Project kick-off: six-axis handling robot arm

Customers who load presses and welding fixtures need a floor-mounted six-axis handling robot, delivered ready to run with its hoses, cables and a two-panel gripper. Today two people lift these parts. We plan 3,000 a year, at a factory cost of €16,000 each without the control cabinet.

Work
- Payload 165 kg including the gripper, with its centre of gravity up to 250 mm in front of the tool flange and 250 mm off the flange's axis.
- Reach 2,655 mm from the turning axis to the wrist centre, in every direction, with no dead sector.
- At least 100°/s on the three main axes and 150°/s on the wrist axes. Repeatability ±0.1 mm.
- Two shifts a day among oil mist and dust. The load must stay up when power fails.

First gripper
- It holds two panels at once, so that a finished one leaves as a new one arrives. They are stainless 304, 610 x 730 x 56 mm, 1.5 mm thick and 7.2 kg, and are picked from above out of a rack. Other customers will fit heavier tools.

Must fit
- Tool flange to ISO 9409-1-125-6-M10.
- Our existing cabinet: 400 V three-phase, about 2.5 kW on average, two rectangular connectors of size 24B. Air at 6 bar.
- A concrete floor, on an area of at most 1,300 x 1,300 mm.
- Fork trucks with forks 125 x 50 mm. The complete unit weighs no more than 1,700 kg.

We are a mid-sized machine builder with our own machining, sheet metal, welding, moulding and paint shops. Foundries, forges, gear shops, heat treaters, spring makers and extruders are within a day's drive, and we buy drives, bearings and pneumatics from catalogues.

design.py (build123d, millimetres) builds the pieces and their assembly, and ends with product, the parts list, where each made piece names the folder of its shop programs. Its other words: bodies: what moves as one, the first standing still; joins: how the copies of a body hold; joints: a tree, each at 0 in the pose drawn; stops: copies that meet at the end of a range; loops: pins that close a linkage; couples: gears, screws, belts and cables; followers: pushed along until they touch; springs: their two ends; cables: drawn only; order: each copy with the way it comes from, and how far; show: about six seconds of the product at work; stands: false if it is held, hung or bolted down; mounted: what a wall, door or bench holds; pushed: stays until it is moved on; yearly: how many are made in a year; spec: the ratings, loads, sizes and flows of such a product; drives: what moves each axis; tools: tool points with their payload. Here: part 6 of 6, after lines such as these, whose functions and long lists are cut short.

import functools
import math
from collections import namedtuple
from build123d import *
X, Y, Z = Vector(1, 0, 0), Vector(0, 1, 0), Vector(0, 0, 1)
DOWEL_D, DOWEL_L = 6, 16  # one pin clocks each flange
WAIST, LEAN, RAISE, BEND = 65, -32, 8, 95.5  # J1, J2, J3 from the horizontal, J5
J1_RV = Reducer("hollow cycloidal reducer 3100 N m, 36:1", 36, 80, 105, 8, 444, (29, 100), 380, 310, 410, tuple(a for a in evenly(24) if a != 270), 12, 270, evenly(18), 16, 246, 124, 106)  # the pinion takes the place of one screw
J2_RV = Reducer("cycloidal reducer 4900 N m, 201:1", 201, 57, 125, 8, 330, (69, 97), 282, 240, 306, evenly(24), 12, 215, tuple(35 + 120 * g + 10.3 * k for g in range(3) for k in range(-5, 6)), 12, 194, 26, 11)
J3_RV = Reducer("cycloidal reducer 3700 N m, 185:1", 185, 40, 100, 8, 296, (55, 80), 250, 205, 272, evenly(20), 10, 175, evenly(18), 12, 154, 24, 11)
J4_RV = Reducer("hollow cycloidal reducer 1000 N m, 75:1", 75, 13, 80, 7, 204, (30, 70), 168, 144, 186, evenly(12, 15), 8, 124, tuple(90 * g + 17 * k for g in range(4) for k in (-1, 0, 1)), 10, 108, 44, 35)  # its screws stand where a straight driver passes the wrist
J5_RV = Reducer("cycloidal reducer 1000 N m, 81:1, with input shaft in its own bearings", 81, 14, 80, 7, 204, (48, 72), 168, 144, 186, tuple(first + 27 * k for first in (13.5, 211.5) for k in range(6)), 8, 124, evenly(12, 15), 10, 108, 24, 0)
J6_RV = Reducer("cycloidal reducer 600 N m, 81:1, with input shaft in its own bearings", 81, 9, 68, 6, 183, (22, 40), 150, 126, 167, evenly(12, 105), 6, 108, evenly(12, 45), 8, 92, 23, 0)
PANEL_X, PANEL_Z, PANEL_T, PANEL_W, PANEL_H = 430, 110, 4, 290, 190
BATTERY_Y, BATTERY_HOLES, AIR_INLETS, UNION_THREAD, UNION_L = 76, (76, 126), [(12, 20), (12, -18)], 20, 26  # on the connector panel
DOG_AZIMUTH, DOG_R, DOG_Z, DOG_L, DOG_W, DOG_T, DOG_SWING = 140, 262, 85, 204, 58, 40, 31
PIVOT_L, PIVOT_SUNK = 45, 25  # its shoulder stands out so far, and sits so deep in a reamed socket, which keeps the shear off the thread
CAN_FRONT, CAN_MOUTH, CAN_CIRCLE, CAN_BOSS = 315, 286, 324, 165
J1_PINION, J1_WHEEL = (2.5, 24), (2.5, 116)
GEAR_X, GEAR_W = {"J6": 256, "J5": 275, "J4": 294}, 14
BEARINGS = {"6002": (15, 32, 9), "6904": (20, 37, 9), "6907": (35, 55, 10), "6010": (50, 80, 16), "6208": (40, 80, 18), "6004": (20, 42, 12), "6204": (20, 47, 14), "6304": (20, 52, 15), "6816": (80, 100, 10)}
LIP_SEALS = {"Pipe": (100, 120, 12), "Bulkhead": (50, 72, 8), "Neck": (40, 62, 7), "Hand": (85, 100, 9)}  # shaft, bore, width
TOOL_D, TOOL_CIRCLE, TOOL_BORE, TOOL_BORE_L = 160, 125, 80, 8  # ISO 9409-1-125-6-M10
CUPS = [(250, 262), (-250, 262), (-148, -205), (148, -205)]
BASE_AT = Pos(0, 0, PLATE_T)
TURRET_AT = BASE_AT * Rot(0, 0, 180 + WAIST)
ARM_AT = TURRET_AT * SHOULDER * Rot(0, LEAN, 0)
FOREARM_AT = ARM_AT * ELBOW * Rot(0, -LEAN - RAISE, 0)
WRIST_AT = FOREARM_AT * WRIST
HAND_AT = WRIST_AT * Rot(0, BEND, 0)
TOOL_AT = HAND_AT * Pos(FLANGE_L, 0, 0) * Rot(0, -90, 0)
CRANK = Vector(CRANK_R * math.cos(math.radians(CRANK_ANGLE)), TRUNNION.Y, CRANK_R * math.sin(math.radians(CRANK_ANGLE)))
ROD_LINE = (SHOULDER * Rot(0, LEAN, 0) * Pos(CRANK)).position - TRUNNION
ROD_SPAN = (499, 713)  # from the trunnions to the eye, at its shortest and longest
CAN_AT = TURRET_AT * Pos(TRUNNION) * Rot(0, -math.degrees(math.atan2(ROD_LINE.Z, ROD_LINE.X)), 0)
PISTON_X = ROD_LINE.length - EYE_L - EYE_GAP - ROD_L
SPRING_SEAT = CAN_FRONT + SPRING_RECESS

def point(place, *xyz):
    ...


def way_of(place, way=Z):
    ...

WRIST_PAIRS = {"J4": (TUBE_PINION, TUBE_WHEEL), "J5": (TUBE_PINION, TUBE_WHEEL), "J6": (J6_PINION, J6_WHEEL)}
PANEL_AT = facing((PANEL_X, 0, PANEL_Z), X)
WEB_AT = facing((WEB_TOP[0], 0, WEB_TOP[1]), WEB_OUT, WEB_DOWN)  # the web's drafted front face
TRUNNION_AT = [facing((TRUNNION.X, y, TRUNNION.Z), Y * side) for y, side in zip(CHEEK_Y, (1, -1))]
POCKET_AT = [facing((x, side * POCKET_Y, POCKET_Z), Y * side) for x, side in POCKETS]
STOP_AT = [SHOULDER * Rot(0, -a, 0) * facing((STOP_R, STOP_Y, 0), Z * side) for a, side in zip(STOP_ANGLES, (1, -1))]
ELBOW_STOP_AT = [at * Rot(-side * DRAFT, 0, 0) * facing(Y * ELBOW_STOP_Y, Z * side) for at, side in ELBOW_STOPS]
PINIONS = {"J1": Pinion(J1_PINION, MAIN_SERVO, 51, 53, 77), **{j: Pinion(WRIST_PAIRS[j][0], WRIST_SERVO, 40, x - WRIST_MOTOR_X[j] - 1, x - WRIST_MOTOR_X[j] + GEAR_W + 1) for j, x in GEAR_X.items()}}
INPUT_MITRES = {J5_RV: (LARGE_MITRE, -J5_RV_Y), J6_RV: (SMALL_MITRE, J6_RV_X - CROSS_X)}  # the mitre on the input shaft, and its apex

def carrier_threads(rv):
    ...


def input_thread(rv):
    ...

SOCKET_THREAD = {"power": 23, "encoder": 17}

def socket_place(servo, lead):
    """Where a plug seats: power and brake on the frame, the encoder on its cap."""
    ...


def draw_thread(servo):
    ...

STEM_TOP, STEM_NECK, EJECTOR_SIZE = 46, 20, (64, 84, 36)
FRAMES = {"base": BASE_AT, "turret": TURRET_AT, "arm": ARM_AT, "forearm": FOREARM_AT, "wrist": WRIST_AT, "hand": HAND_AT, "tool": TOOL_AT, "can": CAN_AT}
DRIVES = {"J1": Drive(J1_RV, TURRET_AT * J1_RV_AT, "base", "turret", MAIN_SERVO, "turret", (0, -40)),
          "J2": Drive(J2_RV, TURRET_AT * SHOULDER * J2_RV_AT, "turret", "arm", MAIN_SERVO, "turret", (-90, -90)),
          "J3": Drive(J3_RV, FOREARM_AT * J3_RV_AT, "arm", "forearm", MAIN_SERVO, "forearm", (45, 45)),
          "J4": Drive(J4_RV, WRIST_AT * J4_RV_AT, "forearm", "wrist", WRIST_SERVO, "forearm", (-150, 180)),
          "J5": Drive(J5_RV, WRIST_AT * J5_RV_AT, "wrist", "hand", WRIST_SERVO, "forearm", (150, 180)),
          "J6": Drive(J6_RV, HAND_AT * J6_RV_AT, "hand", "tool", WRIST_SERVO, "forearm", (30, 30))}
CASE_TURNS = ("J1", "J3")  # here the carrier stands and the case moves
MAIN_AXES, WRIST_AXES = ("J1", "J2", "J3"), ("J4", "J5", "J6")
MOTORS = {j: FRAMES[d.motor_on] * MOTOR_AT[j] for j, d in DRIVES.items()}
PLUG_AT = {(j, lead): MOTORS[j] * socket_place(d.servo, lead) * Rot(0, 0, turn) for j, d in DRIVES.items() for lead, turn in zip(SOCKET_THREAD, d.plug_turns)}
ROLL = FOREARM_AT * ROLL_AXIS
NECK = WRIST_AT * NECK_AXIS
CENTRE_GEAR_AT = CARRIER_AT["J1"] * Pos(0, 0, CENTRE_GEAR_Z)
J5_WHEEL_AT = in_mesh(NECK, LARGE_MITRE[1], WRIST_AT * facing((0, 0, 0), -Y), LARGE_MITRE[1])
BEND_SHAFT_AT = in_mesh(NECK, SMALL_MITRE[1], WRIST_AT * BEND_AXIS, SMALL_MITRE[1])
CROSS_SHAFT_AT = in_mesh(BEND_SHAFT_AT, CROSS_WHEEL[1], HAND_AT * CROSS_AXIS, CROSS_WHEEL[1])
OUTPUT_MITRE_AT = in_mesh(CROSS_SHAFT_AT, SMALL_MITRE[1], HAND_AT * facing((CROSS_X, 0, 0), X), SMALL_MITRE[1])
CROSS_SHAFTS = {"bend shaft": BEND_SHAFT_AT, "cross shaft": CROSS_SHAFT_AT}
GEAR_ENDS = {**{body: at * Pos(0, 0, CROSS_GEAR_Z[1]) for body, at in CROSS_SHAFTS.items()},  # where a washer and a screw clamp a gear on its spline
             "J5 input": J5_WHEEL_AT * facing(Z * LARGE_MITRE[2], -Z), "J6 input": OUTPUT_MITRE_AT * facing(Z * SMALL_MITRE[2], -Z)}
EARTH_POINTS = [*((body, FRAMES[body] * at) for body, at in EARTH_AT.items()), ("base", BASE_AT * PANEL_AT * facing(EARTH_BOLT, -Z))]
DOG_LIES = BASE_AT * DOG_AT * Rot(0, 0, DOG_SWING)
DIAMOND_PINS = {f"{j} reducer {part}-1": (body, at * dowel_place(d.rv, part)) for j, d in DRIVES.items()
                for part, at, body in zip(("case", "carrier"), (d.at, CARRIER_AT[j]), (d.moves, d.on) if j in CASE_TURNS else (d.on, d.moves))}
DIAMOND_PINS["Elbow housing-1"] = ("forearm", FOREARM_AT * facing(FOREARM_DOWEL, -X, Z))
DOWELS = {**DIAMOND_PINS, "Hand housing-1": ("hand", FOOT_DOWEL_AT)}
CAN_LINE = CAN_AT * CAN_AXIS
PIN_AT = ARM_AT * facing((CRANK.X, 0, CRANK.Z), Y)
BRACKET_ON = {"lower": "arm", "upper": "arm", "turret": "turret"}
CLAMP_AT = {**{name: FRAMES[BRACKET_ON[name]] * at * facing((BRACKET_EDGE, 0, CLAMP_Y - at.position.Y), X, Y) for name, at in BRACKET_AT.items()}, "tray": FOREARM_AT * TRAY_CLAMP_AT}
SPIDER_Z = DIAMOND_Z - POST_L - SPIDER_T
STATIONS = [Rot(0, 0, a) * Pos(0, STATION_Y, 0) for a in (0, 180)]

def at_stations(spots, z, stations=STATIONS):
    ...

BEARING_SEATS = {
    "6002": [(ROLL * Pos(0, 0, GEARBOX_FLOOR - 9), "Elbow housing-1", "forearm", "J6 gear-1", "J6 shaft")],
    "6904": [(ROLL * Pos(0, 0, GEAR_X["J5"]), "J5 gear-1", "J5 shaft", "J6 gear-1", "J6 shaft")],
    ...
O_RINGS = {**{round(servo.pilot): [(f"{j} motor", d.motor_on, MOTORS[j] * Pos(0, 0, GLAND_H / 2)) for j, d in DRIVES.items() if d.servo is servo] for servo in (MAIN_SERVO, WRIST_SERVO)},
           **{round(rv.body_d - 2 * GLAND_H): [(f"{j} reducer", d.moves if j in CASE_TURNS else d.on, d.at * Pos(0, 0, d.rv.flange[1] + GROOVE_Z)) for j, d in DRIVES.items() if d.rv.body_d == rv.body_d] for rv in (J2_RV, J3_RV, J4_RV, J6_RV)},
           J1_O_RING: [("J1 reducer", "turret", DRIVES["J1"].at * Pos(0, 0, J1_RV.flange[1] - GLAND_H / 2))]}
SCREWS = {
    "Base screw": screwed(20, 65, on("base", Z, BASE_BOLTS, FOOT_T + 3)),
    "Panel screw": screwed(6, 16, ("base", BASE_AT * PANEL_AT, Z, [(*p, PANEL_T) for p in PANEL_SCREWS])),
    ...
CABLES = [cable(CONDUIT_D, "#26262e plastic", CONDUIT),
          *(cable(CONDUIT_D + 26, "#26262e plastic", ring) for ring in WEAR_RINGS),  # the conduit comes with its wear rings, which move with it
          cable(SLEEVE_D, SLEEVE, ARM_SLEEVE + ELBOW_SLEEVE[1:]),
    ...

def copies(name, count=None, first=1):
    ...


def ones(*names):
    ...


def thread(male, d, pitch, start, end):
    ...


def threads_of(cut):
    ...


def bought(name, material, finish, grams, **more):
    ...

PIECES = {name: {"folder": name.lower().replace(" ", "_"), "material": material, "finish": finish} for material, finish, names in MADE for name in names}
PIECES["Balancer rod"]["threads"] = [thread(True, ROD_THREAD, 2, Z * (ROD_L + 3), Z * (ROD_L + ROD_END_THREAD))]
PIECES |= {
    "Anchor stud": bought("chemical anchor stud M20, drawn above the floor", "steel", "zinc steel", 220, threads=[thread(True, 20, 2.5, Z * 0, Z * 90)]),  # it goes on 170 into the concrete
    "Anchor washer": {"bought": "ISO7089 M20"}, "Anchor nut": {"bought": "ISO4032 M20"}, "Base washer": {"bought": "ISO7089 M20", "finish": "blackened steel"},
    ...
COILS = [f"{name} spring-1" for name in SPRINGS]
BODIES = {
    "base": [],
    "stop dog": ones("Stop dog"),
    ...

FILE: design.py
JOINS = [["Cable pipe-1", "Base-1", "press"], ["Centre gear-1", "J1 reducer input-1", "press"], ["Rod guide-1", "Balancer plate-1", "press"], ["Tool dowel-1", "Adapter plate-1", "press"],
         *([f"{name} seal-1", housing, "press"] for name, housing in zip(LIP_SEALS, ones("Turret", "Forearm", "Neck cap", "Hand housing"))),
         ["Piston-1", "Balancer rod-1", "press"], ["Centring spigot-1", "Adapter plate-1", "press"], ["Needle bearing-1", "J5 mitre pinion-1", "press"],
         ["Cable insert-1", "Cable collar-1", "clamp"], ["Cable insert-2", "Base clamp-1", "clamp"],
         *([f"{j} tube-1", f"{j} gear-1", "glue"] for j in WRIST_AXES),  # retaining compound
         *([dowel, "Floor plate-1", "press"] for dowel in ones("Base dowel", "Base diamond pin")),
         *([bush, "Balancer can-1", "press"] for bush in copies("Trunnion bush", 2)), *([bush, "Rod guide-1", "press"] for bush in copies("Rod bush", 2)),
         *([f"Frame rail-{s + i}", f"Frame end-{s + j}", "weld"] for s in (1, 3) for i in (0, 1) for j in (0, 1))]  # MIG, all round the mitres
for name, fastener in SCREWS.items():
    for copy, (body, _) in zip(copies(name), fastener.seats):
        BODIES[body].append(copy)
DOWEL_IN = dict(zip(DOWELS, [*copies("Diamond pin", len(DIAMOND_PINS)), "Dowel-1"]))
for host, (body, _) in DOWELS.items():
    BODIES[body].append(DOWEL_IN[host])
    JOINS.append([DOWEL_IN[host], host, "press"])
SEALS = {}
for bore, seats in O_RINGS.items():
    for k, (seat, body, _) in enumerate(seats, 1):
        SEALS[seat] = f"O-ring {bore}-{k}"
        BODIES[body].append(SEALS[seat])
SEALED = ("6904", "6907", "6010", "6208")  # these keep the grease of the gearbox and of the wrist out of the forearm
BONDED = ("6002", "6904", "6907", "6010", "6004")  # outer rings that no keeper clamps are set with retaining compound
for size, seats in BEARING_SEATS.items():
    bore, outside, width = BEARINGS[size]
    for ring, share in (("outer", 0.0019), ("inner", 0.0024)):
        PIECES[f"Bearing {size} {ring} ring"] = bought(f"deep groove ball bearing {size}{'-2RS' * (size in SEALED)} C3, {bore} x {outside} x {width}", "bearing steel", "ground steel", share * (outside ** 2 - bore ** 2) * width)
    for k, (_, housing, outer_body, shaft, inner_body) in enumerate(seats, 1):
        BODIES[outer_body].append(f"Bearing {size} outer ring-{k}")
        BODIES[inner_body].append(f"Bearing {size} inner ring-{k}")
        JOINS += [[f"Bearing {size} inner ring-{k}", shaft, "press"]] + [[f"Bearing {size} outer ring-{k}", housing, "glue"]] * (size in BONDED)
CASE_SHARE = {J1_RV: 0.39, J2_RV: 0.24, J3_RV: 0.28, J4_RV: 0.33, J5_RV: 0.27, J6_RV: 0.27}  # of a reducer's mass
REDUCERS, SERVOS = {}, {}
for k, (j, drive) in enumerate(DRIVES.items()):
    rv, servo, size = drive.rv, drive.servo, "Main" if j in MAIN_AXES else "Wrist"
    case, carrier = (drive.moves, drive.on) if j in CASE_TURNS else (drive.on, drive.moves)
    REDUCERS[j], SERVOS[j], end_screw = [], [], threads_of(input_thread(rv)) if rv in INPUT_MITRES else []
    for part, count, share, body, threads in (("case", 1, CASE_SHARE[rv], case, []), ("carrier", 1, 0.685 - CASE_SHARE[rv], carrier, threads_of(carrier_threads(rv))), ("input", 1, 0.02, f"{j} rotor" if j in ("J2", "J3") else f"{j} input", end_screw),
                                              ("main bearing", 2, 0.03, case, []), ("seal", 1, 0.005, case, []), ("crankshaft", 3, 0.01, carrier, []), ("disc", 2, 0.1, carrier, []), *[("input bearing", 2, 0.006, carrier, [])] * (rv in INPUT_MITRES)):
        PIECES[f"{j} reducer {part}"] = bought(rv.name, *(("rubber NBR", "black rubber") if part == "seal" else ("alloy steel", "blackened steel" if part in ("case", "carrier") else "ground steel")), 1000 * rv.kg * share, threads=threads)
        REDUCERS[j] += copies(f"{j} reducer {part}", count)
        BODIES[body] += copies(f"{j} reducer {part}", count)
    power, encoder = ([thread(True, d, 1, socket_place(servo, lead).position, point(socket_place(servo, lead), Z * 10))] for lead, d in SOCKET_THREAD.items())
    for part, material, finish, share, threads in (("frame", "aluminium", "#303236 paint", 0.2, power), ("rotor", "steel", "steel", 0.25, threads_of(draw_thread(servo))), ("stator", "electrical steel and copper", "copper", 0.43, []),
                                                   ("brake", "steel", "zinc steel", 0.11, []), ("encoder board", "FR4", "green plastic", 0.002, []), ("encoder cap", "PBT", "#c0201a plastic", 0.008, encoder)):
        PIECES[f"{size} motor {part}"] = bought(servo.name, material, finish, 1000 * servo.kg * share, threads=threads)
        SERVOS[j].append(f"{size} motor {part}-{k % 3 + 1}")
        BODIES[f"{j} rotor" if part == "rotor" else drive.motor_on].append(SERVOS[j][-1])
    JOINS.append([f"{j} pinion-1" if j in PINIONS else f"{j} reducer input-1", SERVOS[j][1], "press"])
    BODIES[drive.motor_on] += [f"Power plug-{k + 1}", f"Encoder plug-{k + 1}"]


def hinge(name, carried_by, place, way=Z, moves=None, span=None, posed=0):
    return {"name": name, "type": "hinge", "on": carried_by, "moves": moves or name, "at": place.position, "axis": way_of(place, way), **({"range": [end - posed for end in span]} if span else {})}


# These are the arm's own ranges; in some poses the gripper, its panel or the conduit meets the arm sooner, and the controller's zones keep them apart.
# J2 and J3 have buffers just beyond their ends, and J1 its swinging dog.
RANGES = {"J1": ((-185, 185), WAIST), "J2": ((-60, 76), LEAN), "J3": ((-140, 76), -LEAN - RAISE), "J4": ((-360, 360), 0), "J5": ((-125, 125), BEND), "J6": ((-360, 360), 0)}
# Rated and peak N m, and degrees a second. Rated is a reducer's mean torque for full life; at it, the mitres' bearings outlast the reducers.
# With 165 kg, gripper included, at the wrist's rated moment, J3 holds 4200 at most. J2 holds 9700 at full reach; the balancer leaves it 4400 at most, there or anywhere.
RATINGS = {"J1": (3100, 7800, 130), "J2": (4800, 12000, 115), "J3": (3700, 9300, 125), "J4": (1000, 2300, 180), "J5": (950, 2000, 180), "J6": (600, 1200, 260)}
JOINTS = [*(hinge(j, d.on, d.at, Z if j in ("J1", "J5") else -Z, d.moves, *RANGES[j]) for j, d in DRIVES.items()),
          hinge("can", "turret", CAN_AT, Y),
          {"name": "rod", "type": "slide", "on": "can", "moves": "rod", "at": point(CAN_AT, CAN_FRONT, 0, 0), "axis": way_of(CAN_AT, X), "range": [end - ROD_LINE.length for end in ROD_SPAN]},
          {**hinge("stop dog", "base", DOG_LIES * Pos(0, 0, PIVOT_L / 2), span=(-2 * DOG_SWING, 0)), "holds_by": "load"},
          hinge("J1 input", "turret", CENTRE_GEAR_AT), *(hinge(f"{j} rotor", d.motor_on, MOTORS[j]) for j, d in DRIVES.items()),
          *(hinge(name, "forearm", ROLL * Pos(0, 0, GEAR_X[name[:2]])) for name in ("J4 input", "J5 shaft", "J6 shaft")),
          hinge("J5 input", "wrist", J5_WHEEL_AT, -Z), hinge("bend shaft", "wrist", BEND_SHAFT_AT), hinge("cross shaft", "hand", CROSS_SHAFT_AT), hinge("J6 input", "hand", OUTPUT_MITRE_AT)]


def couple(follows, drive, ratio, *between, **more):
    return {"follows": follows, "drive": drive, "ratio": ratio, "between": between, **more}


# The wrist is coupled: J5 shaft = J4 - J5 input, bend shaft = J5 - cross shaft, J6 shaft = bend shaft + J4.
COUPLES = [*(couple(f"{j} rotor" if j in ("J2", "J3") else f"{j} input", j, d.rv.ratio * (-1 if j in CASE_TURNS else 1), f"{j} reducer input-1", f"{j} reducer carrier-1", unit=True) for j, d in DRIVES.items()),
           couple("J1 rotor", "J1 input", J1_WHEEL[1] / J1_PINION[1], "J1 pinion-1", "Centre gear-1"),
           couple("J5 shaft", "J5 input", -1, "J5 mitre pinion-1", "J5 mitre wheel-1"),
           couple("cross shaft", "J6 input", -1, "J6 mitre shaft-2", "Output mitre-1"),
           couple("bend shaft", "cross shaft", -1, "Cross gear-1", "Cross gear-2"),
           couple("J6 shaft", "bend shaft", 1, "J6 mitre pinion-1", "J6 mitre shaft-1"),
           *(couple(f"{j} rotor", "J4 input" if j == "J4" else f"{j} shaft", -wheel[1] / pinion[1], f"{j} pinion-1", f"{j} gear-1") for j, (pinion, wheel) in WRIST_PAIRS.items())]


# ---- order of assembly
def put(names, place=Location(), way=Z, travel=200):
    return {"put": [names] if isinstance(names, str) else names, "from": way_of(place, way), "travel": travel}


def drive_in(name, count=None, first=1):
    """The steps that turn in a set of screws, one for each way that they face."""
    sets = {}
    for copy, (_, at) in zip(copies(name, count, first), SCREWS[name].seats[first - 1:]):
        sets.setdefault(tuple(round(v, 3) for v in way_of(at)), put([], at, travel=SCREWS[name].length + 2))["put"].append(copy)
    return list(sets.values())


def one_by_one(name):
    return [step for k in range(len(SCREWS[name].seats)) for step in drive_in(name, 1, k + 1)]


def group(name, first, *later):
    return {"group": name, "steps": [{"put": [first] if isinstance(first, str) else first}, *later]}


def bearing(size, number=1):
    return [f"Bearing {size} {ring} ring-{number}" for ring in ("outer", "inner")]


def fit_motor(joint):
    k, at = list(DRIVES).index(joint), MOTORS[joint]
    gear = [put(f"{joint} pinion-1" if joint in PINIONS else f"{joint} reducer input-1", at, travel=80), *(drive_in(f"{joint} draw bolt") if k < 3 else drive_in("Wrist draw bolt", 1, k - 2))]
    return [group(f"{joint} motor", SERVOS[joint], *gear, *(put(f"{lead.title()} plug-{k + 1}", PLUG_AT[joint, lead], travel=20) for lead in SOCKET_THREAD)),
            put(SEALS[f"{joint} motor"], at, -Z, 20), put(f"@{joint} motor", at, -Z, 300), *drive_in("Main motor screw" if k < 3 else "Wrist motor screw", 4, 1 + 4 * (k % 3))]


def press_dowels(*hosts):
    return [put(DOWEL_IN[host], DOWELS[host][1], -Z, DOWEL_L) for host in hosts]


def clamp_gear(gear, body):
    k, at = list(GEAR_ENDS).index(body) + 1, GEAR_ENDS[body]
    return [put(gear, at, travel=60), put(f"Gear washer-{k}", at, travel=30), *drive_in("Gear screw", 1, k)]


def earth_terminal(number):
    return [put([f"Earth {name}-{number}" for name in names], EARTH_POINTS[number - 1][1], travel=20) for names in (["washer"], ["terminal", "sleeve"])]


def reducer_group(joint, *more):
    """The input gears of J2 and J3 come in later, on their motors."""
    parts = [copy for copy in REDUCERS[joint] if joint not in ("J2", "J3") or "input" not in copy]
    return group(f"{joint} reducer", parts, *press_dowels(*parts[:2]), *more)


def fit_reducer(joint, *mitre):
    at = DRIVES[joint].at
    return [reducer_group(joint, put(SEALS[f"{joint} reducer"], at, travel=40), *mitre), put(f"@{joint} reducer", at, -Z, 300), *drive_in(f"{joint} case screw")]


ORDER = [
    {"put": ["Floor plate-1"]}, put(copies("Anchor stud", 8)), put(copies("Anchor washer", 8)), put(copies("Anchor nut", 8)), put(copies("Anchor nut", 8, 9)),
    group("turret", "Turret-1", *fit_reducer("J1", put("Centre gear-1"), put("Circlip-1"))),
    group("base clamp", "Base clamp-1", put("Cable insert-2", way=X, travel=60)),
    group("base", "Base-1", put("Cable pipe-1"), put("@base clamp", way=X), *drive_in("Base clamp screw"),
          *earth_terminal(1), *drive_in("Earth screw", 1), *(put(name, DOG_LIES, travel=110) for name in ("Dog washer-1", "Stop dog-1", "Dog washer-2", "Dog pivot-1")),
          put(copies("Eye bolt", 4)), put("@turret"), *drive_in("J1 carrier screw")),
    put(ones("Base dowel", "Base diamond pin"), travel=40), put("@base"), *(put(washer, travel=100) for washer in copies("Base washer", 8)), *one_by_one("Base screw"),  # the turret, still without its motor, is swung aside for the driver
    put("Conduit strap-1"), *drive_in("Strap screw", 2), *drive_in("Floor screw"),
    put("Pipe seal-1", travel=40), put("Cable collar-1", travel=40), *drive_in("Collar screw"), put("Cable insert-1", travel=40), *drive_in("Grease plug", 7), *fit_motor("J1"),
    *(put(f"Stop buffer-{k}", TURRET_AT * at, travel=30) for k, at in enumerate(STOP_AT, 1)),
    *fit_reducer("J2"), *fit_motor("J2"),
    group("piston", "Balancer rod-1", put("Piston-1", CAN_LINE, travel=600)),
    group("front plate", "Balancer plate-1", put("Rod guide-1", CAN_LINE, -Z), put("Rod bush-1", CAN_LINE, -Z), put("Rod bush-2", CAN_LINE)),
    group("balancer", "Balancer can-1", put("Trunnion bush-1", CAN_AT, Y), put("Trunnion bush-2", CAN_AT, -Y), *(put(name, CAN_LINE, travel=700) for name in ("@piston", *COILS[::-1], "@front plate")),  # closed in a press, against 16 kN
          *drive_in("Can screw"), put("Rod nut-1", CAN_LINE), put(ones("Rod end", "Rod end ball"), CAN_LINE), put("Balancer pin-1", PIN_AT, -Z)),
    {"put": ["@balancer"], "path": [Z * 30, way_of(TURRET_AT, X) * -120, Z * 600]},
    *(put(f"Trunnion pin-{k}", TURRET_AT * at) for k, at in enumerate(TRUNNION_AT, 1)), *drive_in("Trunnion screw"), *drive_in("Cheek screw"),
    put("Lower arm-1", ARM_AT, Y, 400), *drive_in("J2 carrier screw"), put("Pin washer-1", PIN_AT, travel=40), put("Pin nut-1", PIN_AT, travel=40), *drive_in("Grease plug", 2, 8),
    group("J6 wheel", "J6 gear-1", put(bearing("6002"), ROLL, -Z), put(bearing("6904"), ROLL)),  # bearings are pressed on at the bench; their outer rings then slide into the bonded seats
    group("J5 wheel", "J5 gear-1", put(bearing("6907"), ROLL)), group("J4 wheel", "J4 gear-1", put(bearing("6010"), ROLL)),
    group("elbow", "Elbow housing-1", *drive_in("Grease plug", 5, 10), *(put(f"Stop buffer-{k}", FOREARM_AT * at, travel=30) for k, at in enumerate(ELBOW_STOP_AT, 3)), *fit_reducer("J3"),
          *press_dowels("Elbow housing-1"), *(put(f"@{j} wheel", ROLL) for j in WRIST_AXES[::-1]),
          *(put(name, ROLL, travel=1000) for name in ones("J6 tube", "J5 tube", "J4 tube", "Forearm")), *(put(washer, ROLL, travel=20) for washer in copies("Forearm washer", 12)), *one_by_one("Forearm screw"),
          put("Bulkhead seal-1", ROLL), *fit_reducer("J4"), *drive_in("Grease plug", 1, 15)),
    put("@elbow", ARM_AT, -Y, 400), *drive_in("J3 carrier screw"), *fit_motor("J3"),
    group("inner pinion", "J6 mitre pinion-1", put("Shaft shim-3", NECK), put(bearing("6004"), NECK)),
    group("pinions", "J5 mitre pinion-1", put("Needle bearing-1", NECK, -Z), *(put(name, NECK) for name in ("Pinion shim-1", bearing("6208"), "Inner spacer-1", "Outer spacer-1", bearing("6208", 2), "Tab washer-1", "Lock nut-1")), put("@inner pinion", NECK, -Z)),
    group("neck cap", "Neck cap-1", put("Neck seal-1", NECK)),
    group("wrist", "Wrist housing-1", put("@pinions", NECK, travel=300), put("@neck cap", NECK), *drive_in("Neck cap screw"), *drive_in("Grease plug", 1, 16)),
    put("@wrist", ROLL), *one_by_one("J4 carrier screw"), *(step for j in WRIST_AXES for step in fit_motor(j)),  # until their motors are on, the tubes turn freely to find their splines
    *fit_reducer("J5", put("Wheel shim-1", DRIVES["J5"].at), *clamp_gear("J5 mitre wheel-1", "J5 input")),
    group("hand", "Hand housing-1", put("Hand seal-1", WRIST_AT, Y), *press_dowels("Hand housing-1")),
    put("Fork cheek-1", WRIST_AT, -Y), *drive_in("J5 carrier screw"), put("@hand", WRIST_AT, Y, 300),
    put("Wrist trunnion-1", WRIST_AT, Y), put(bearing("6816"), WRIST_AT, Y),  # the trunnion's cone opens the hand's seal
    *drive_in("Fork screw"),  # they are tightened once the bearing has swung the hand about its dowel onto J5's axis
    *(step for k, body in enumerate(CROSS_SHAFTS, 1) for step in (group(body, f"J6 mitre shaft-{k}", *(put(name, WRIST_AT, Y) for name in (f"Shaft shim-{k}", bearing("6204", k), f"Cross spacer-{k}", bearing("6304", k)))),
                                                                  put(f"@{body}", WRIST_AT, Y), put(f"Bearing keeper-{k}", WRIST_AT, Y))),
    *drive_in("Wrist trunnion screw"), *drive_in("Case keeper screw"),
    *clamp_gear("Cross gear-1", "bend shaft"), *clamp_gear("Cross gear-2", "cross shaft"),
    *fit_reducer("J6", put("Wheel shim-2", DRIVES["J6"].at), *clamp_gear("Output mitre-1", "J6 input")), put("Tool flange-1", HAND_AT, X), *drive_in("J6 carrier screw"),
    put("Gear cover-1", WRIST_AT, Y), *drive_in("Gear cover screw"), *drive_in("Grease plug", 4, 17),
    *earth_terminal(2), *drive_in("Earth screw", 1, 2), put(copies("Standoff", 2), ARM_AT, Y), put(copies("Tie plate", 3), ARM_AT, Y), *drive_in("Tie screw"),
    put("Harness clip-1", ARM_AT, Y), *drive_in("Strap screw", 1, 3),
    group("side plate", "Side plate-1", put("Harness clip-2", ARM_AT, Y), *drive_in("Clip bolt"), put("Clip nut-1", ARM_AT, -Y, 20)),
    put("Arm cover-1", ARM_AT, Y), put("Motor guard-1", FOREARM_AT * WEB_AT), put("@side plate", ARM_AT, Y), *drive_in("Cover screw"), *drive_in("Blanking screw"),
    group("panel", "Connector panel-1", *earth_terminal(3), *drive_in("Earth bolt"), put("Earth nut-1", way=X, travel=20), put(copies("Air union", 2), way=X, travel=40), put(copies("Union nut", 2), way=-X, travel=40)),
    put("@panel", way=X, travel=60), *drive_in("Panel screw"), put([*copies("Base connector", 2), "Battery box-1"], way=X, travel=3), *drive_in("Socket screw"),
    *(step for k, (name, body) in enumerate(BRACKET_ON.items(), 1) for step in (group(f"{name} clamp", f"{name.title()} bracket-1", put(f"Conduit clamp-{k}", CLAMP_AT[name]), *drive_in("Clamp screw", 2, 2 * k - 1)), put(f"@{name} clamp", FRAMES[body], Y))),
    *drive_in("Bracket bolt"), *(put(f"Fork pocket-{k}", TURRET_AT * at) for k, at in enumerate(POCKET_AT, 1)), *drive_in("Pocket screw"),
    group("shelf", "Shelf-1", put("Tray-1", FOREARM_AT), *drive_in("Tray screw"), put("Retract unit-1", FOREARM_AT), *drive_in("Guide screw")),
    put("Saddle-1", FOREARM_AT), *drive_in("Saddle screw"), put("@shelf", FOREARM_AT), *one_by_one("Shelf screw"), *({"put": [nut], "path": [way_of(FOREARM_AT) * -16, way_of(FOREARM_AT, Y) * 300]} for nut in copies("Shelf nut", 4)),
    put("Conduit clamp-4", FOREARM_AT), *drive_in("Tray clamp screw"),
    *(step for s, cup in ((1, "Gripping cup"), (2, "Free cup")) for step in (
        group(f"frame {s}", f"Frame end-{2 * s - 1}", put(copies("Frame rail", 2, 2 * s - 1), TOOL_AT), put(f"Frame end-{2 * s}", TOOL_AT)),
        group(f"station {s}", f"Spider-{s}", *(put([f"Cup stem-{4 * s - 4 + k}", f"{cup}-{k}"], TOOL_AT, -Z) for k in (1, 2, 3, 4)), put(copies("Stem nut", 4, 4 * s - 3), TOOL_AT), put(f"Ejector-{s}", TOOL_AT), *drive_in("Ejector screw", 2, 2 * s - 1),
              put(copies("Post", 4, 4 * s - 3), TOOL_AT), *drive_in("Post screw", 4, 4 * s - 3), put(f"Station plate-{s}", TOOL_AT), put(copies("Post nut", 4, 4 * s - 3), TOOL_AT),
              put(f"Sensor bracket-{s}", TOOL_AT), *drive_in("Sensor screw", 2, 2 * s - 1), put(f"Sensor-{s}", TOOL_AT), put(f"Sensor nut-{s}", TOOL_AT, -Z, 60)))),
    group("hand clamp", "Outrigger-1", put(ones("Hand clamp", "Swivel sleeve"), TOOL_AT), *drive_in("Hand clamp screw")),
    group("gripper", "Spine plate-1", put("@frame 1", TOOL_AT), put("@frame 2", TOOL_AT), *drive_in("Frame screw"), put(copies("Gripper spacer", 8), TOOL_AT, -Z), put("@station 1", TOOL_AT, -Z), put("@station 2", TOOL_AT, -Z), *drive_in("Spacer screw"),
          put("Adapter plate-1", TOOL_AT), put(ones("Tool dowel", "Centring spigot"), TOOL_AT), *drive_in("Adapter screw"), put("@hand clamp", TOOL_AT), *drive_in("Outrigger screw")),
    put("@gripper", TOOL_AT, -Z), *drive_in("Tool screw"),
    put("Dished panel-1", TOOL_AT, -Z)]

product = {
    "name": "Six-axis handling robot, 165 kg, with dress pack and twin vacuum gripper",
    "yearly": 3000,
    "pieces": PIECES, "bodies": BODIES, "joins": JOINS, "joints": JOINTS, "couples": COUPLES,
    "followers": [{"joint": "stop dog", "between": ["Stop dog-1", "Turret-1"], "pushed": True}],
    "stops": [{"joint": "stop dog", "at": end, "between": ["Stop dog-1", "Base-1"]} for end in (-2 * DOG_SWING, 0)],
    "loops": [{"between": ["rod", "arm"], "at": point(ARM_AT, CRANK), "axis": way_of(ARM_AT, Y)}],
    "springs": [{"copy": copy, "from": ["can", point(CAN_AT, SPRING_SEAT, 0, 0)], "to": ["rod", point(CAN_AT, PISTON_X, 0, 0)]} for copy in COILS],
    "drives": [{"joint": j, "by": SERVOS[j][:2], "rated": rated, "peak": peak, "speed": speed, "brake": True, **{"J5": {"with": "J4"}, "J6": {"with": "J5"}}.get(j, {})} for j, (rated, peak, speed) in RATINGS.items()],  # J6's motor turns with J4 as well
    "tools": [{"on": "Tool flange-1", "at": TOOL_AT.position, "payload_kg": 165}],
    # Rails, all from the cabinet through the two base connectors:
    #   motor power   six-axis servo amplifier, 400 V three-phase; J1 to J3 13 A, 40 A peak, 4 x 4 mm2; J4 to J6 6 A, 18 A peak, 4 x 1.5 mm2
    #   brakes        the amplifier's brake output, 90 V, 0.5 A each; a pair in each power cable; they close without power
    #   encoders      the amplifier's feedback inputs, 5 V, 0.3 A each; one cable for each motor, backed by the 6 V battery box
    #   tool          the cabinet's I/O, 24 V, 2 A, and air at 6 bar from two unions on the panel, in the conduit; a six-core cable to each station carries
    #                 two outputs (supply valve, which current closes; blow-off valve, which airs the cups behind the check valve to let go) and two inputs (vacuum switch, sensor)
    #   earth         a core in each power cable to its motor and the casting under it; 6 mm2 leads to the panel, the base and the lower arm, on toothed washers
    # The cabinet's breaker and fuses guard each rail. The harness is gripped in the base, on the turret, in the arm and on the elbow.
    # The stop buttons and the fence act on the cabinet's two-channel stop unit, which cuts the motor and brake rails.
    "cables": CABLES,
    "order": ORDER,
    "show": [{"move": {"J1": -35, "J2": 45, "J3": -15, "J5": -28}, "seconds": 1.5},  # carry the panel out over the rack
             {"move": {"J2": 62, "J3": -12, "J5": -48}, "seconds": 0.8},  # lower it
             {"move": {"J2": 25, "J3": -35, "J5": 5}, "seconds": 1},  # lift it clear
             {"move": {"J1": 60, "J4": 40, "J5": -45, "J6": 50}, "seconds": 1.6},  # swing round and tilt it
             {"move": {"J2": 72, "J3": -50, "J4": 0, "J5": -20, "J6": 90}, "seconds": 1.4},  # offer it to the fixture
             {"move": {j: 0 for j in DRIVES}, "seconds": 1.7}],
    "stands": False, "mounted": ["Floor plate-1", *copies("Anchor stud", 8)],
    "spec": {"grams": 1000 * (1090 + 345 + 20 + 70), "volts": 400, "watts": 2500, "mates": [["Tool flange-1", f"PCD {TOOL_CIRCLE}"]],
             "flows": [{"of": "air", "bar": 6, "in": point(BASE_AT * PANEL_AT, *p, PANEL_T + 16), "out": point(BASE_AT * PANEL_AT, *p, PANEL_T + 2 - UNION_L), "bore": 7} for p in AIR_INLETS]  # the hoses lead on to the ejectors
                    + [{"of": "air", "bar": 0.8, "in": point(at, Z * (-STEM_NECK - 6)), "out": point(at, Z * (STEM_TOP - 2)), "bore": 5}  # 0.8 bar below the room's air: four cups hold 530 N
                       for at in at_stations(CUPS[:1], SPIDER_Z, STATIONS[:1])]},
}
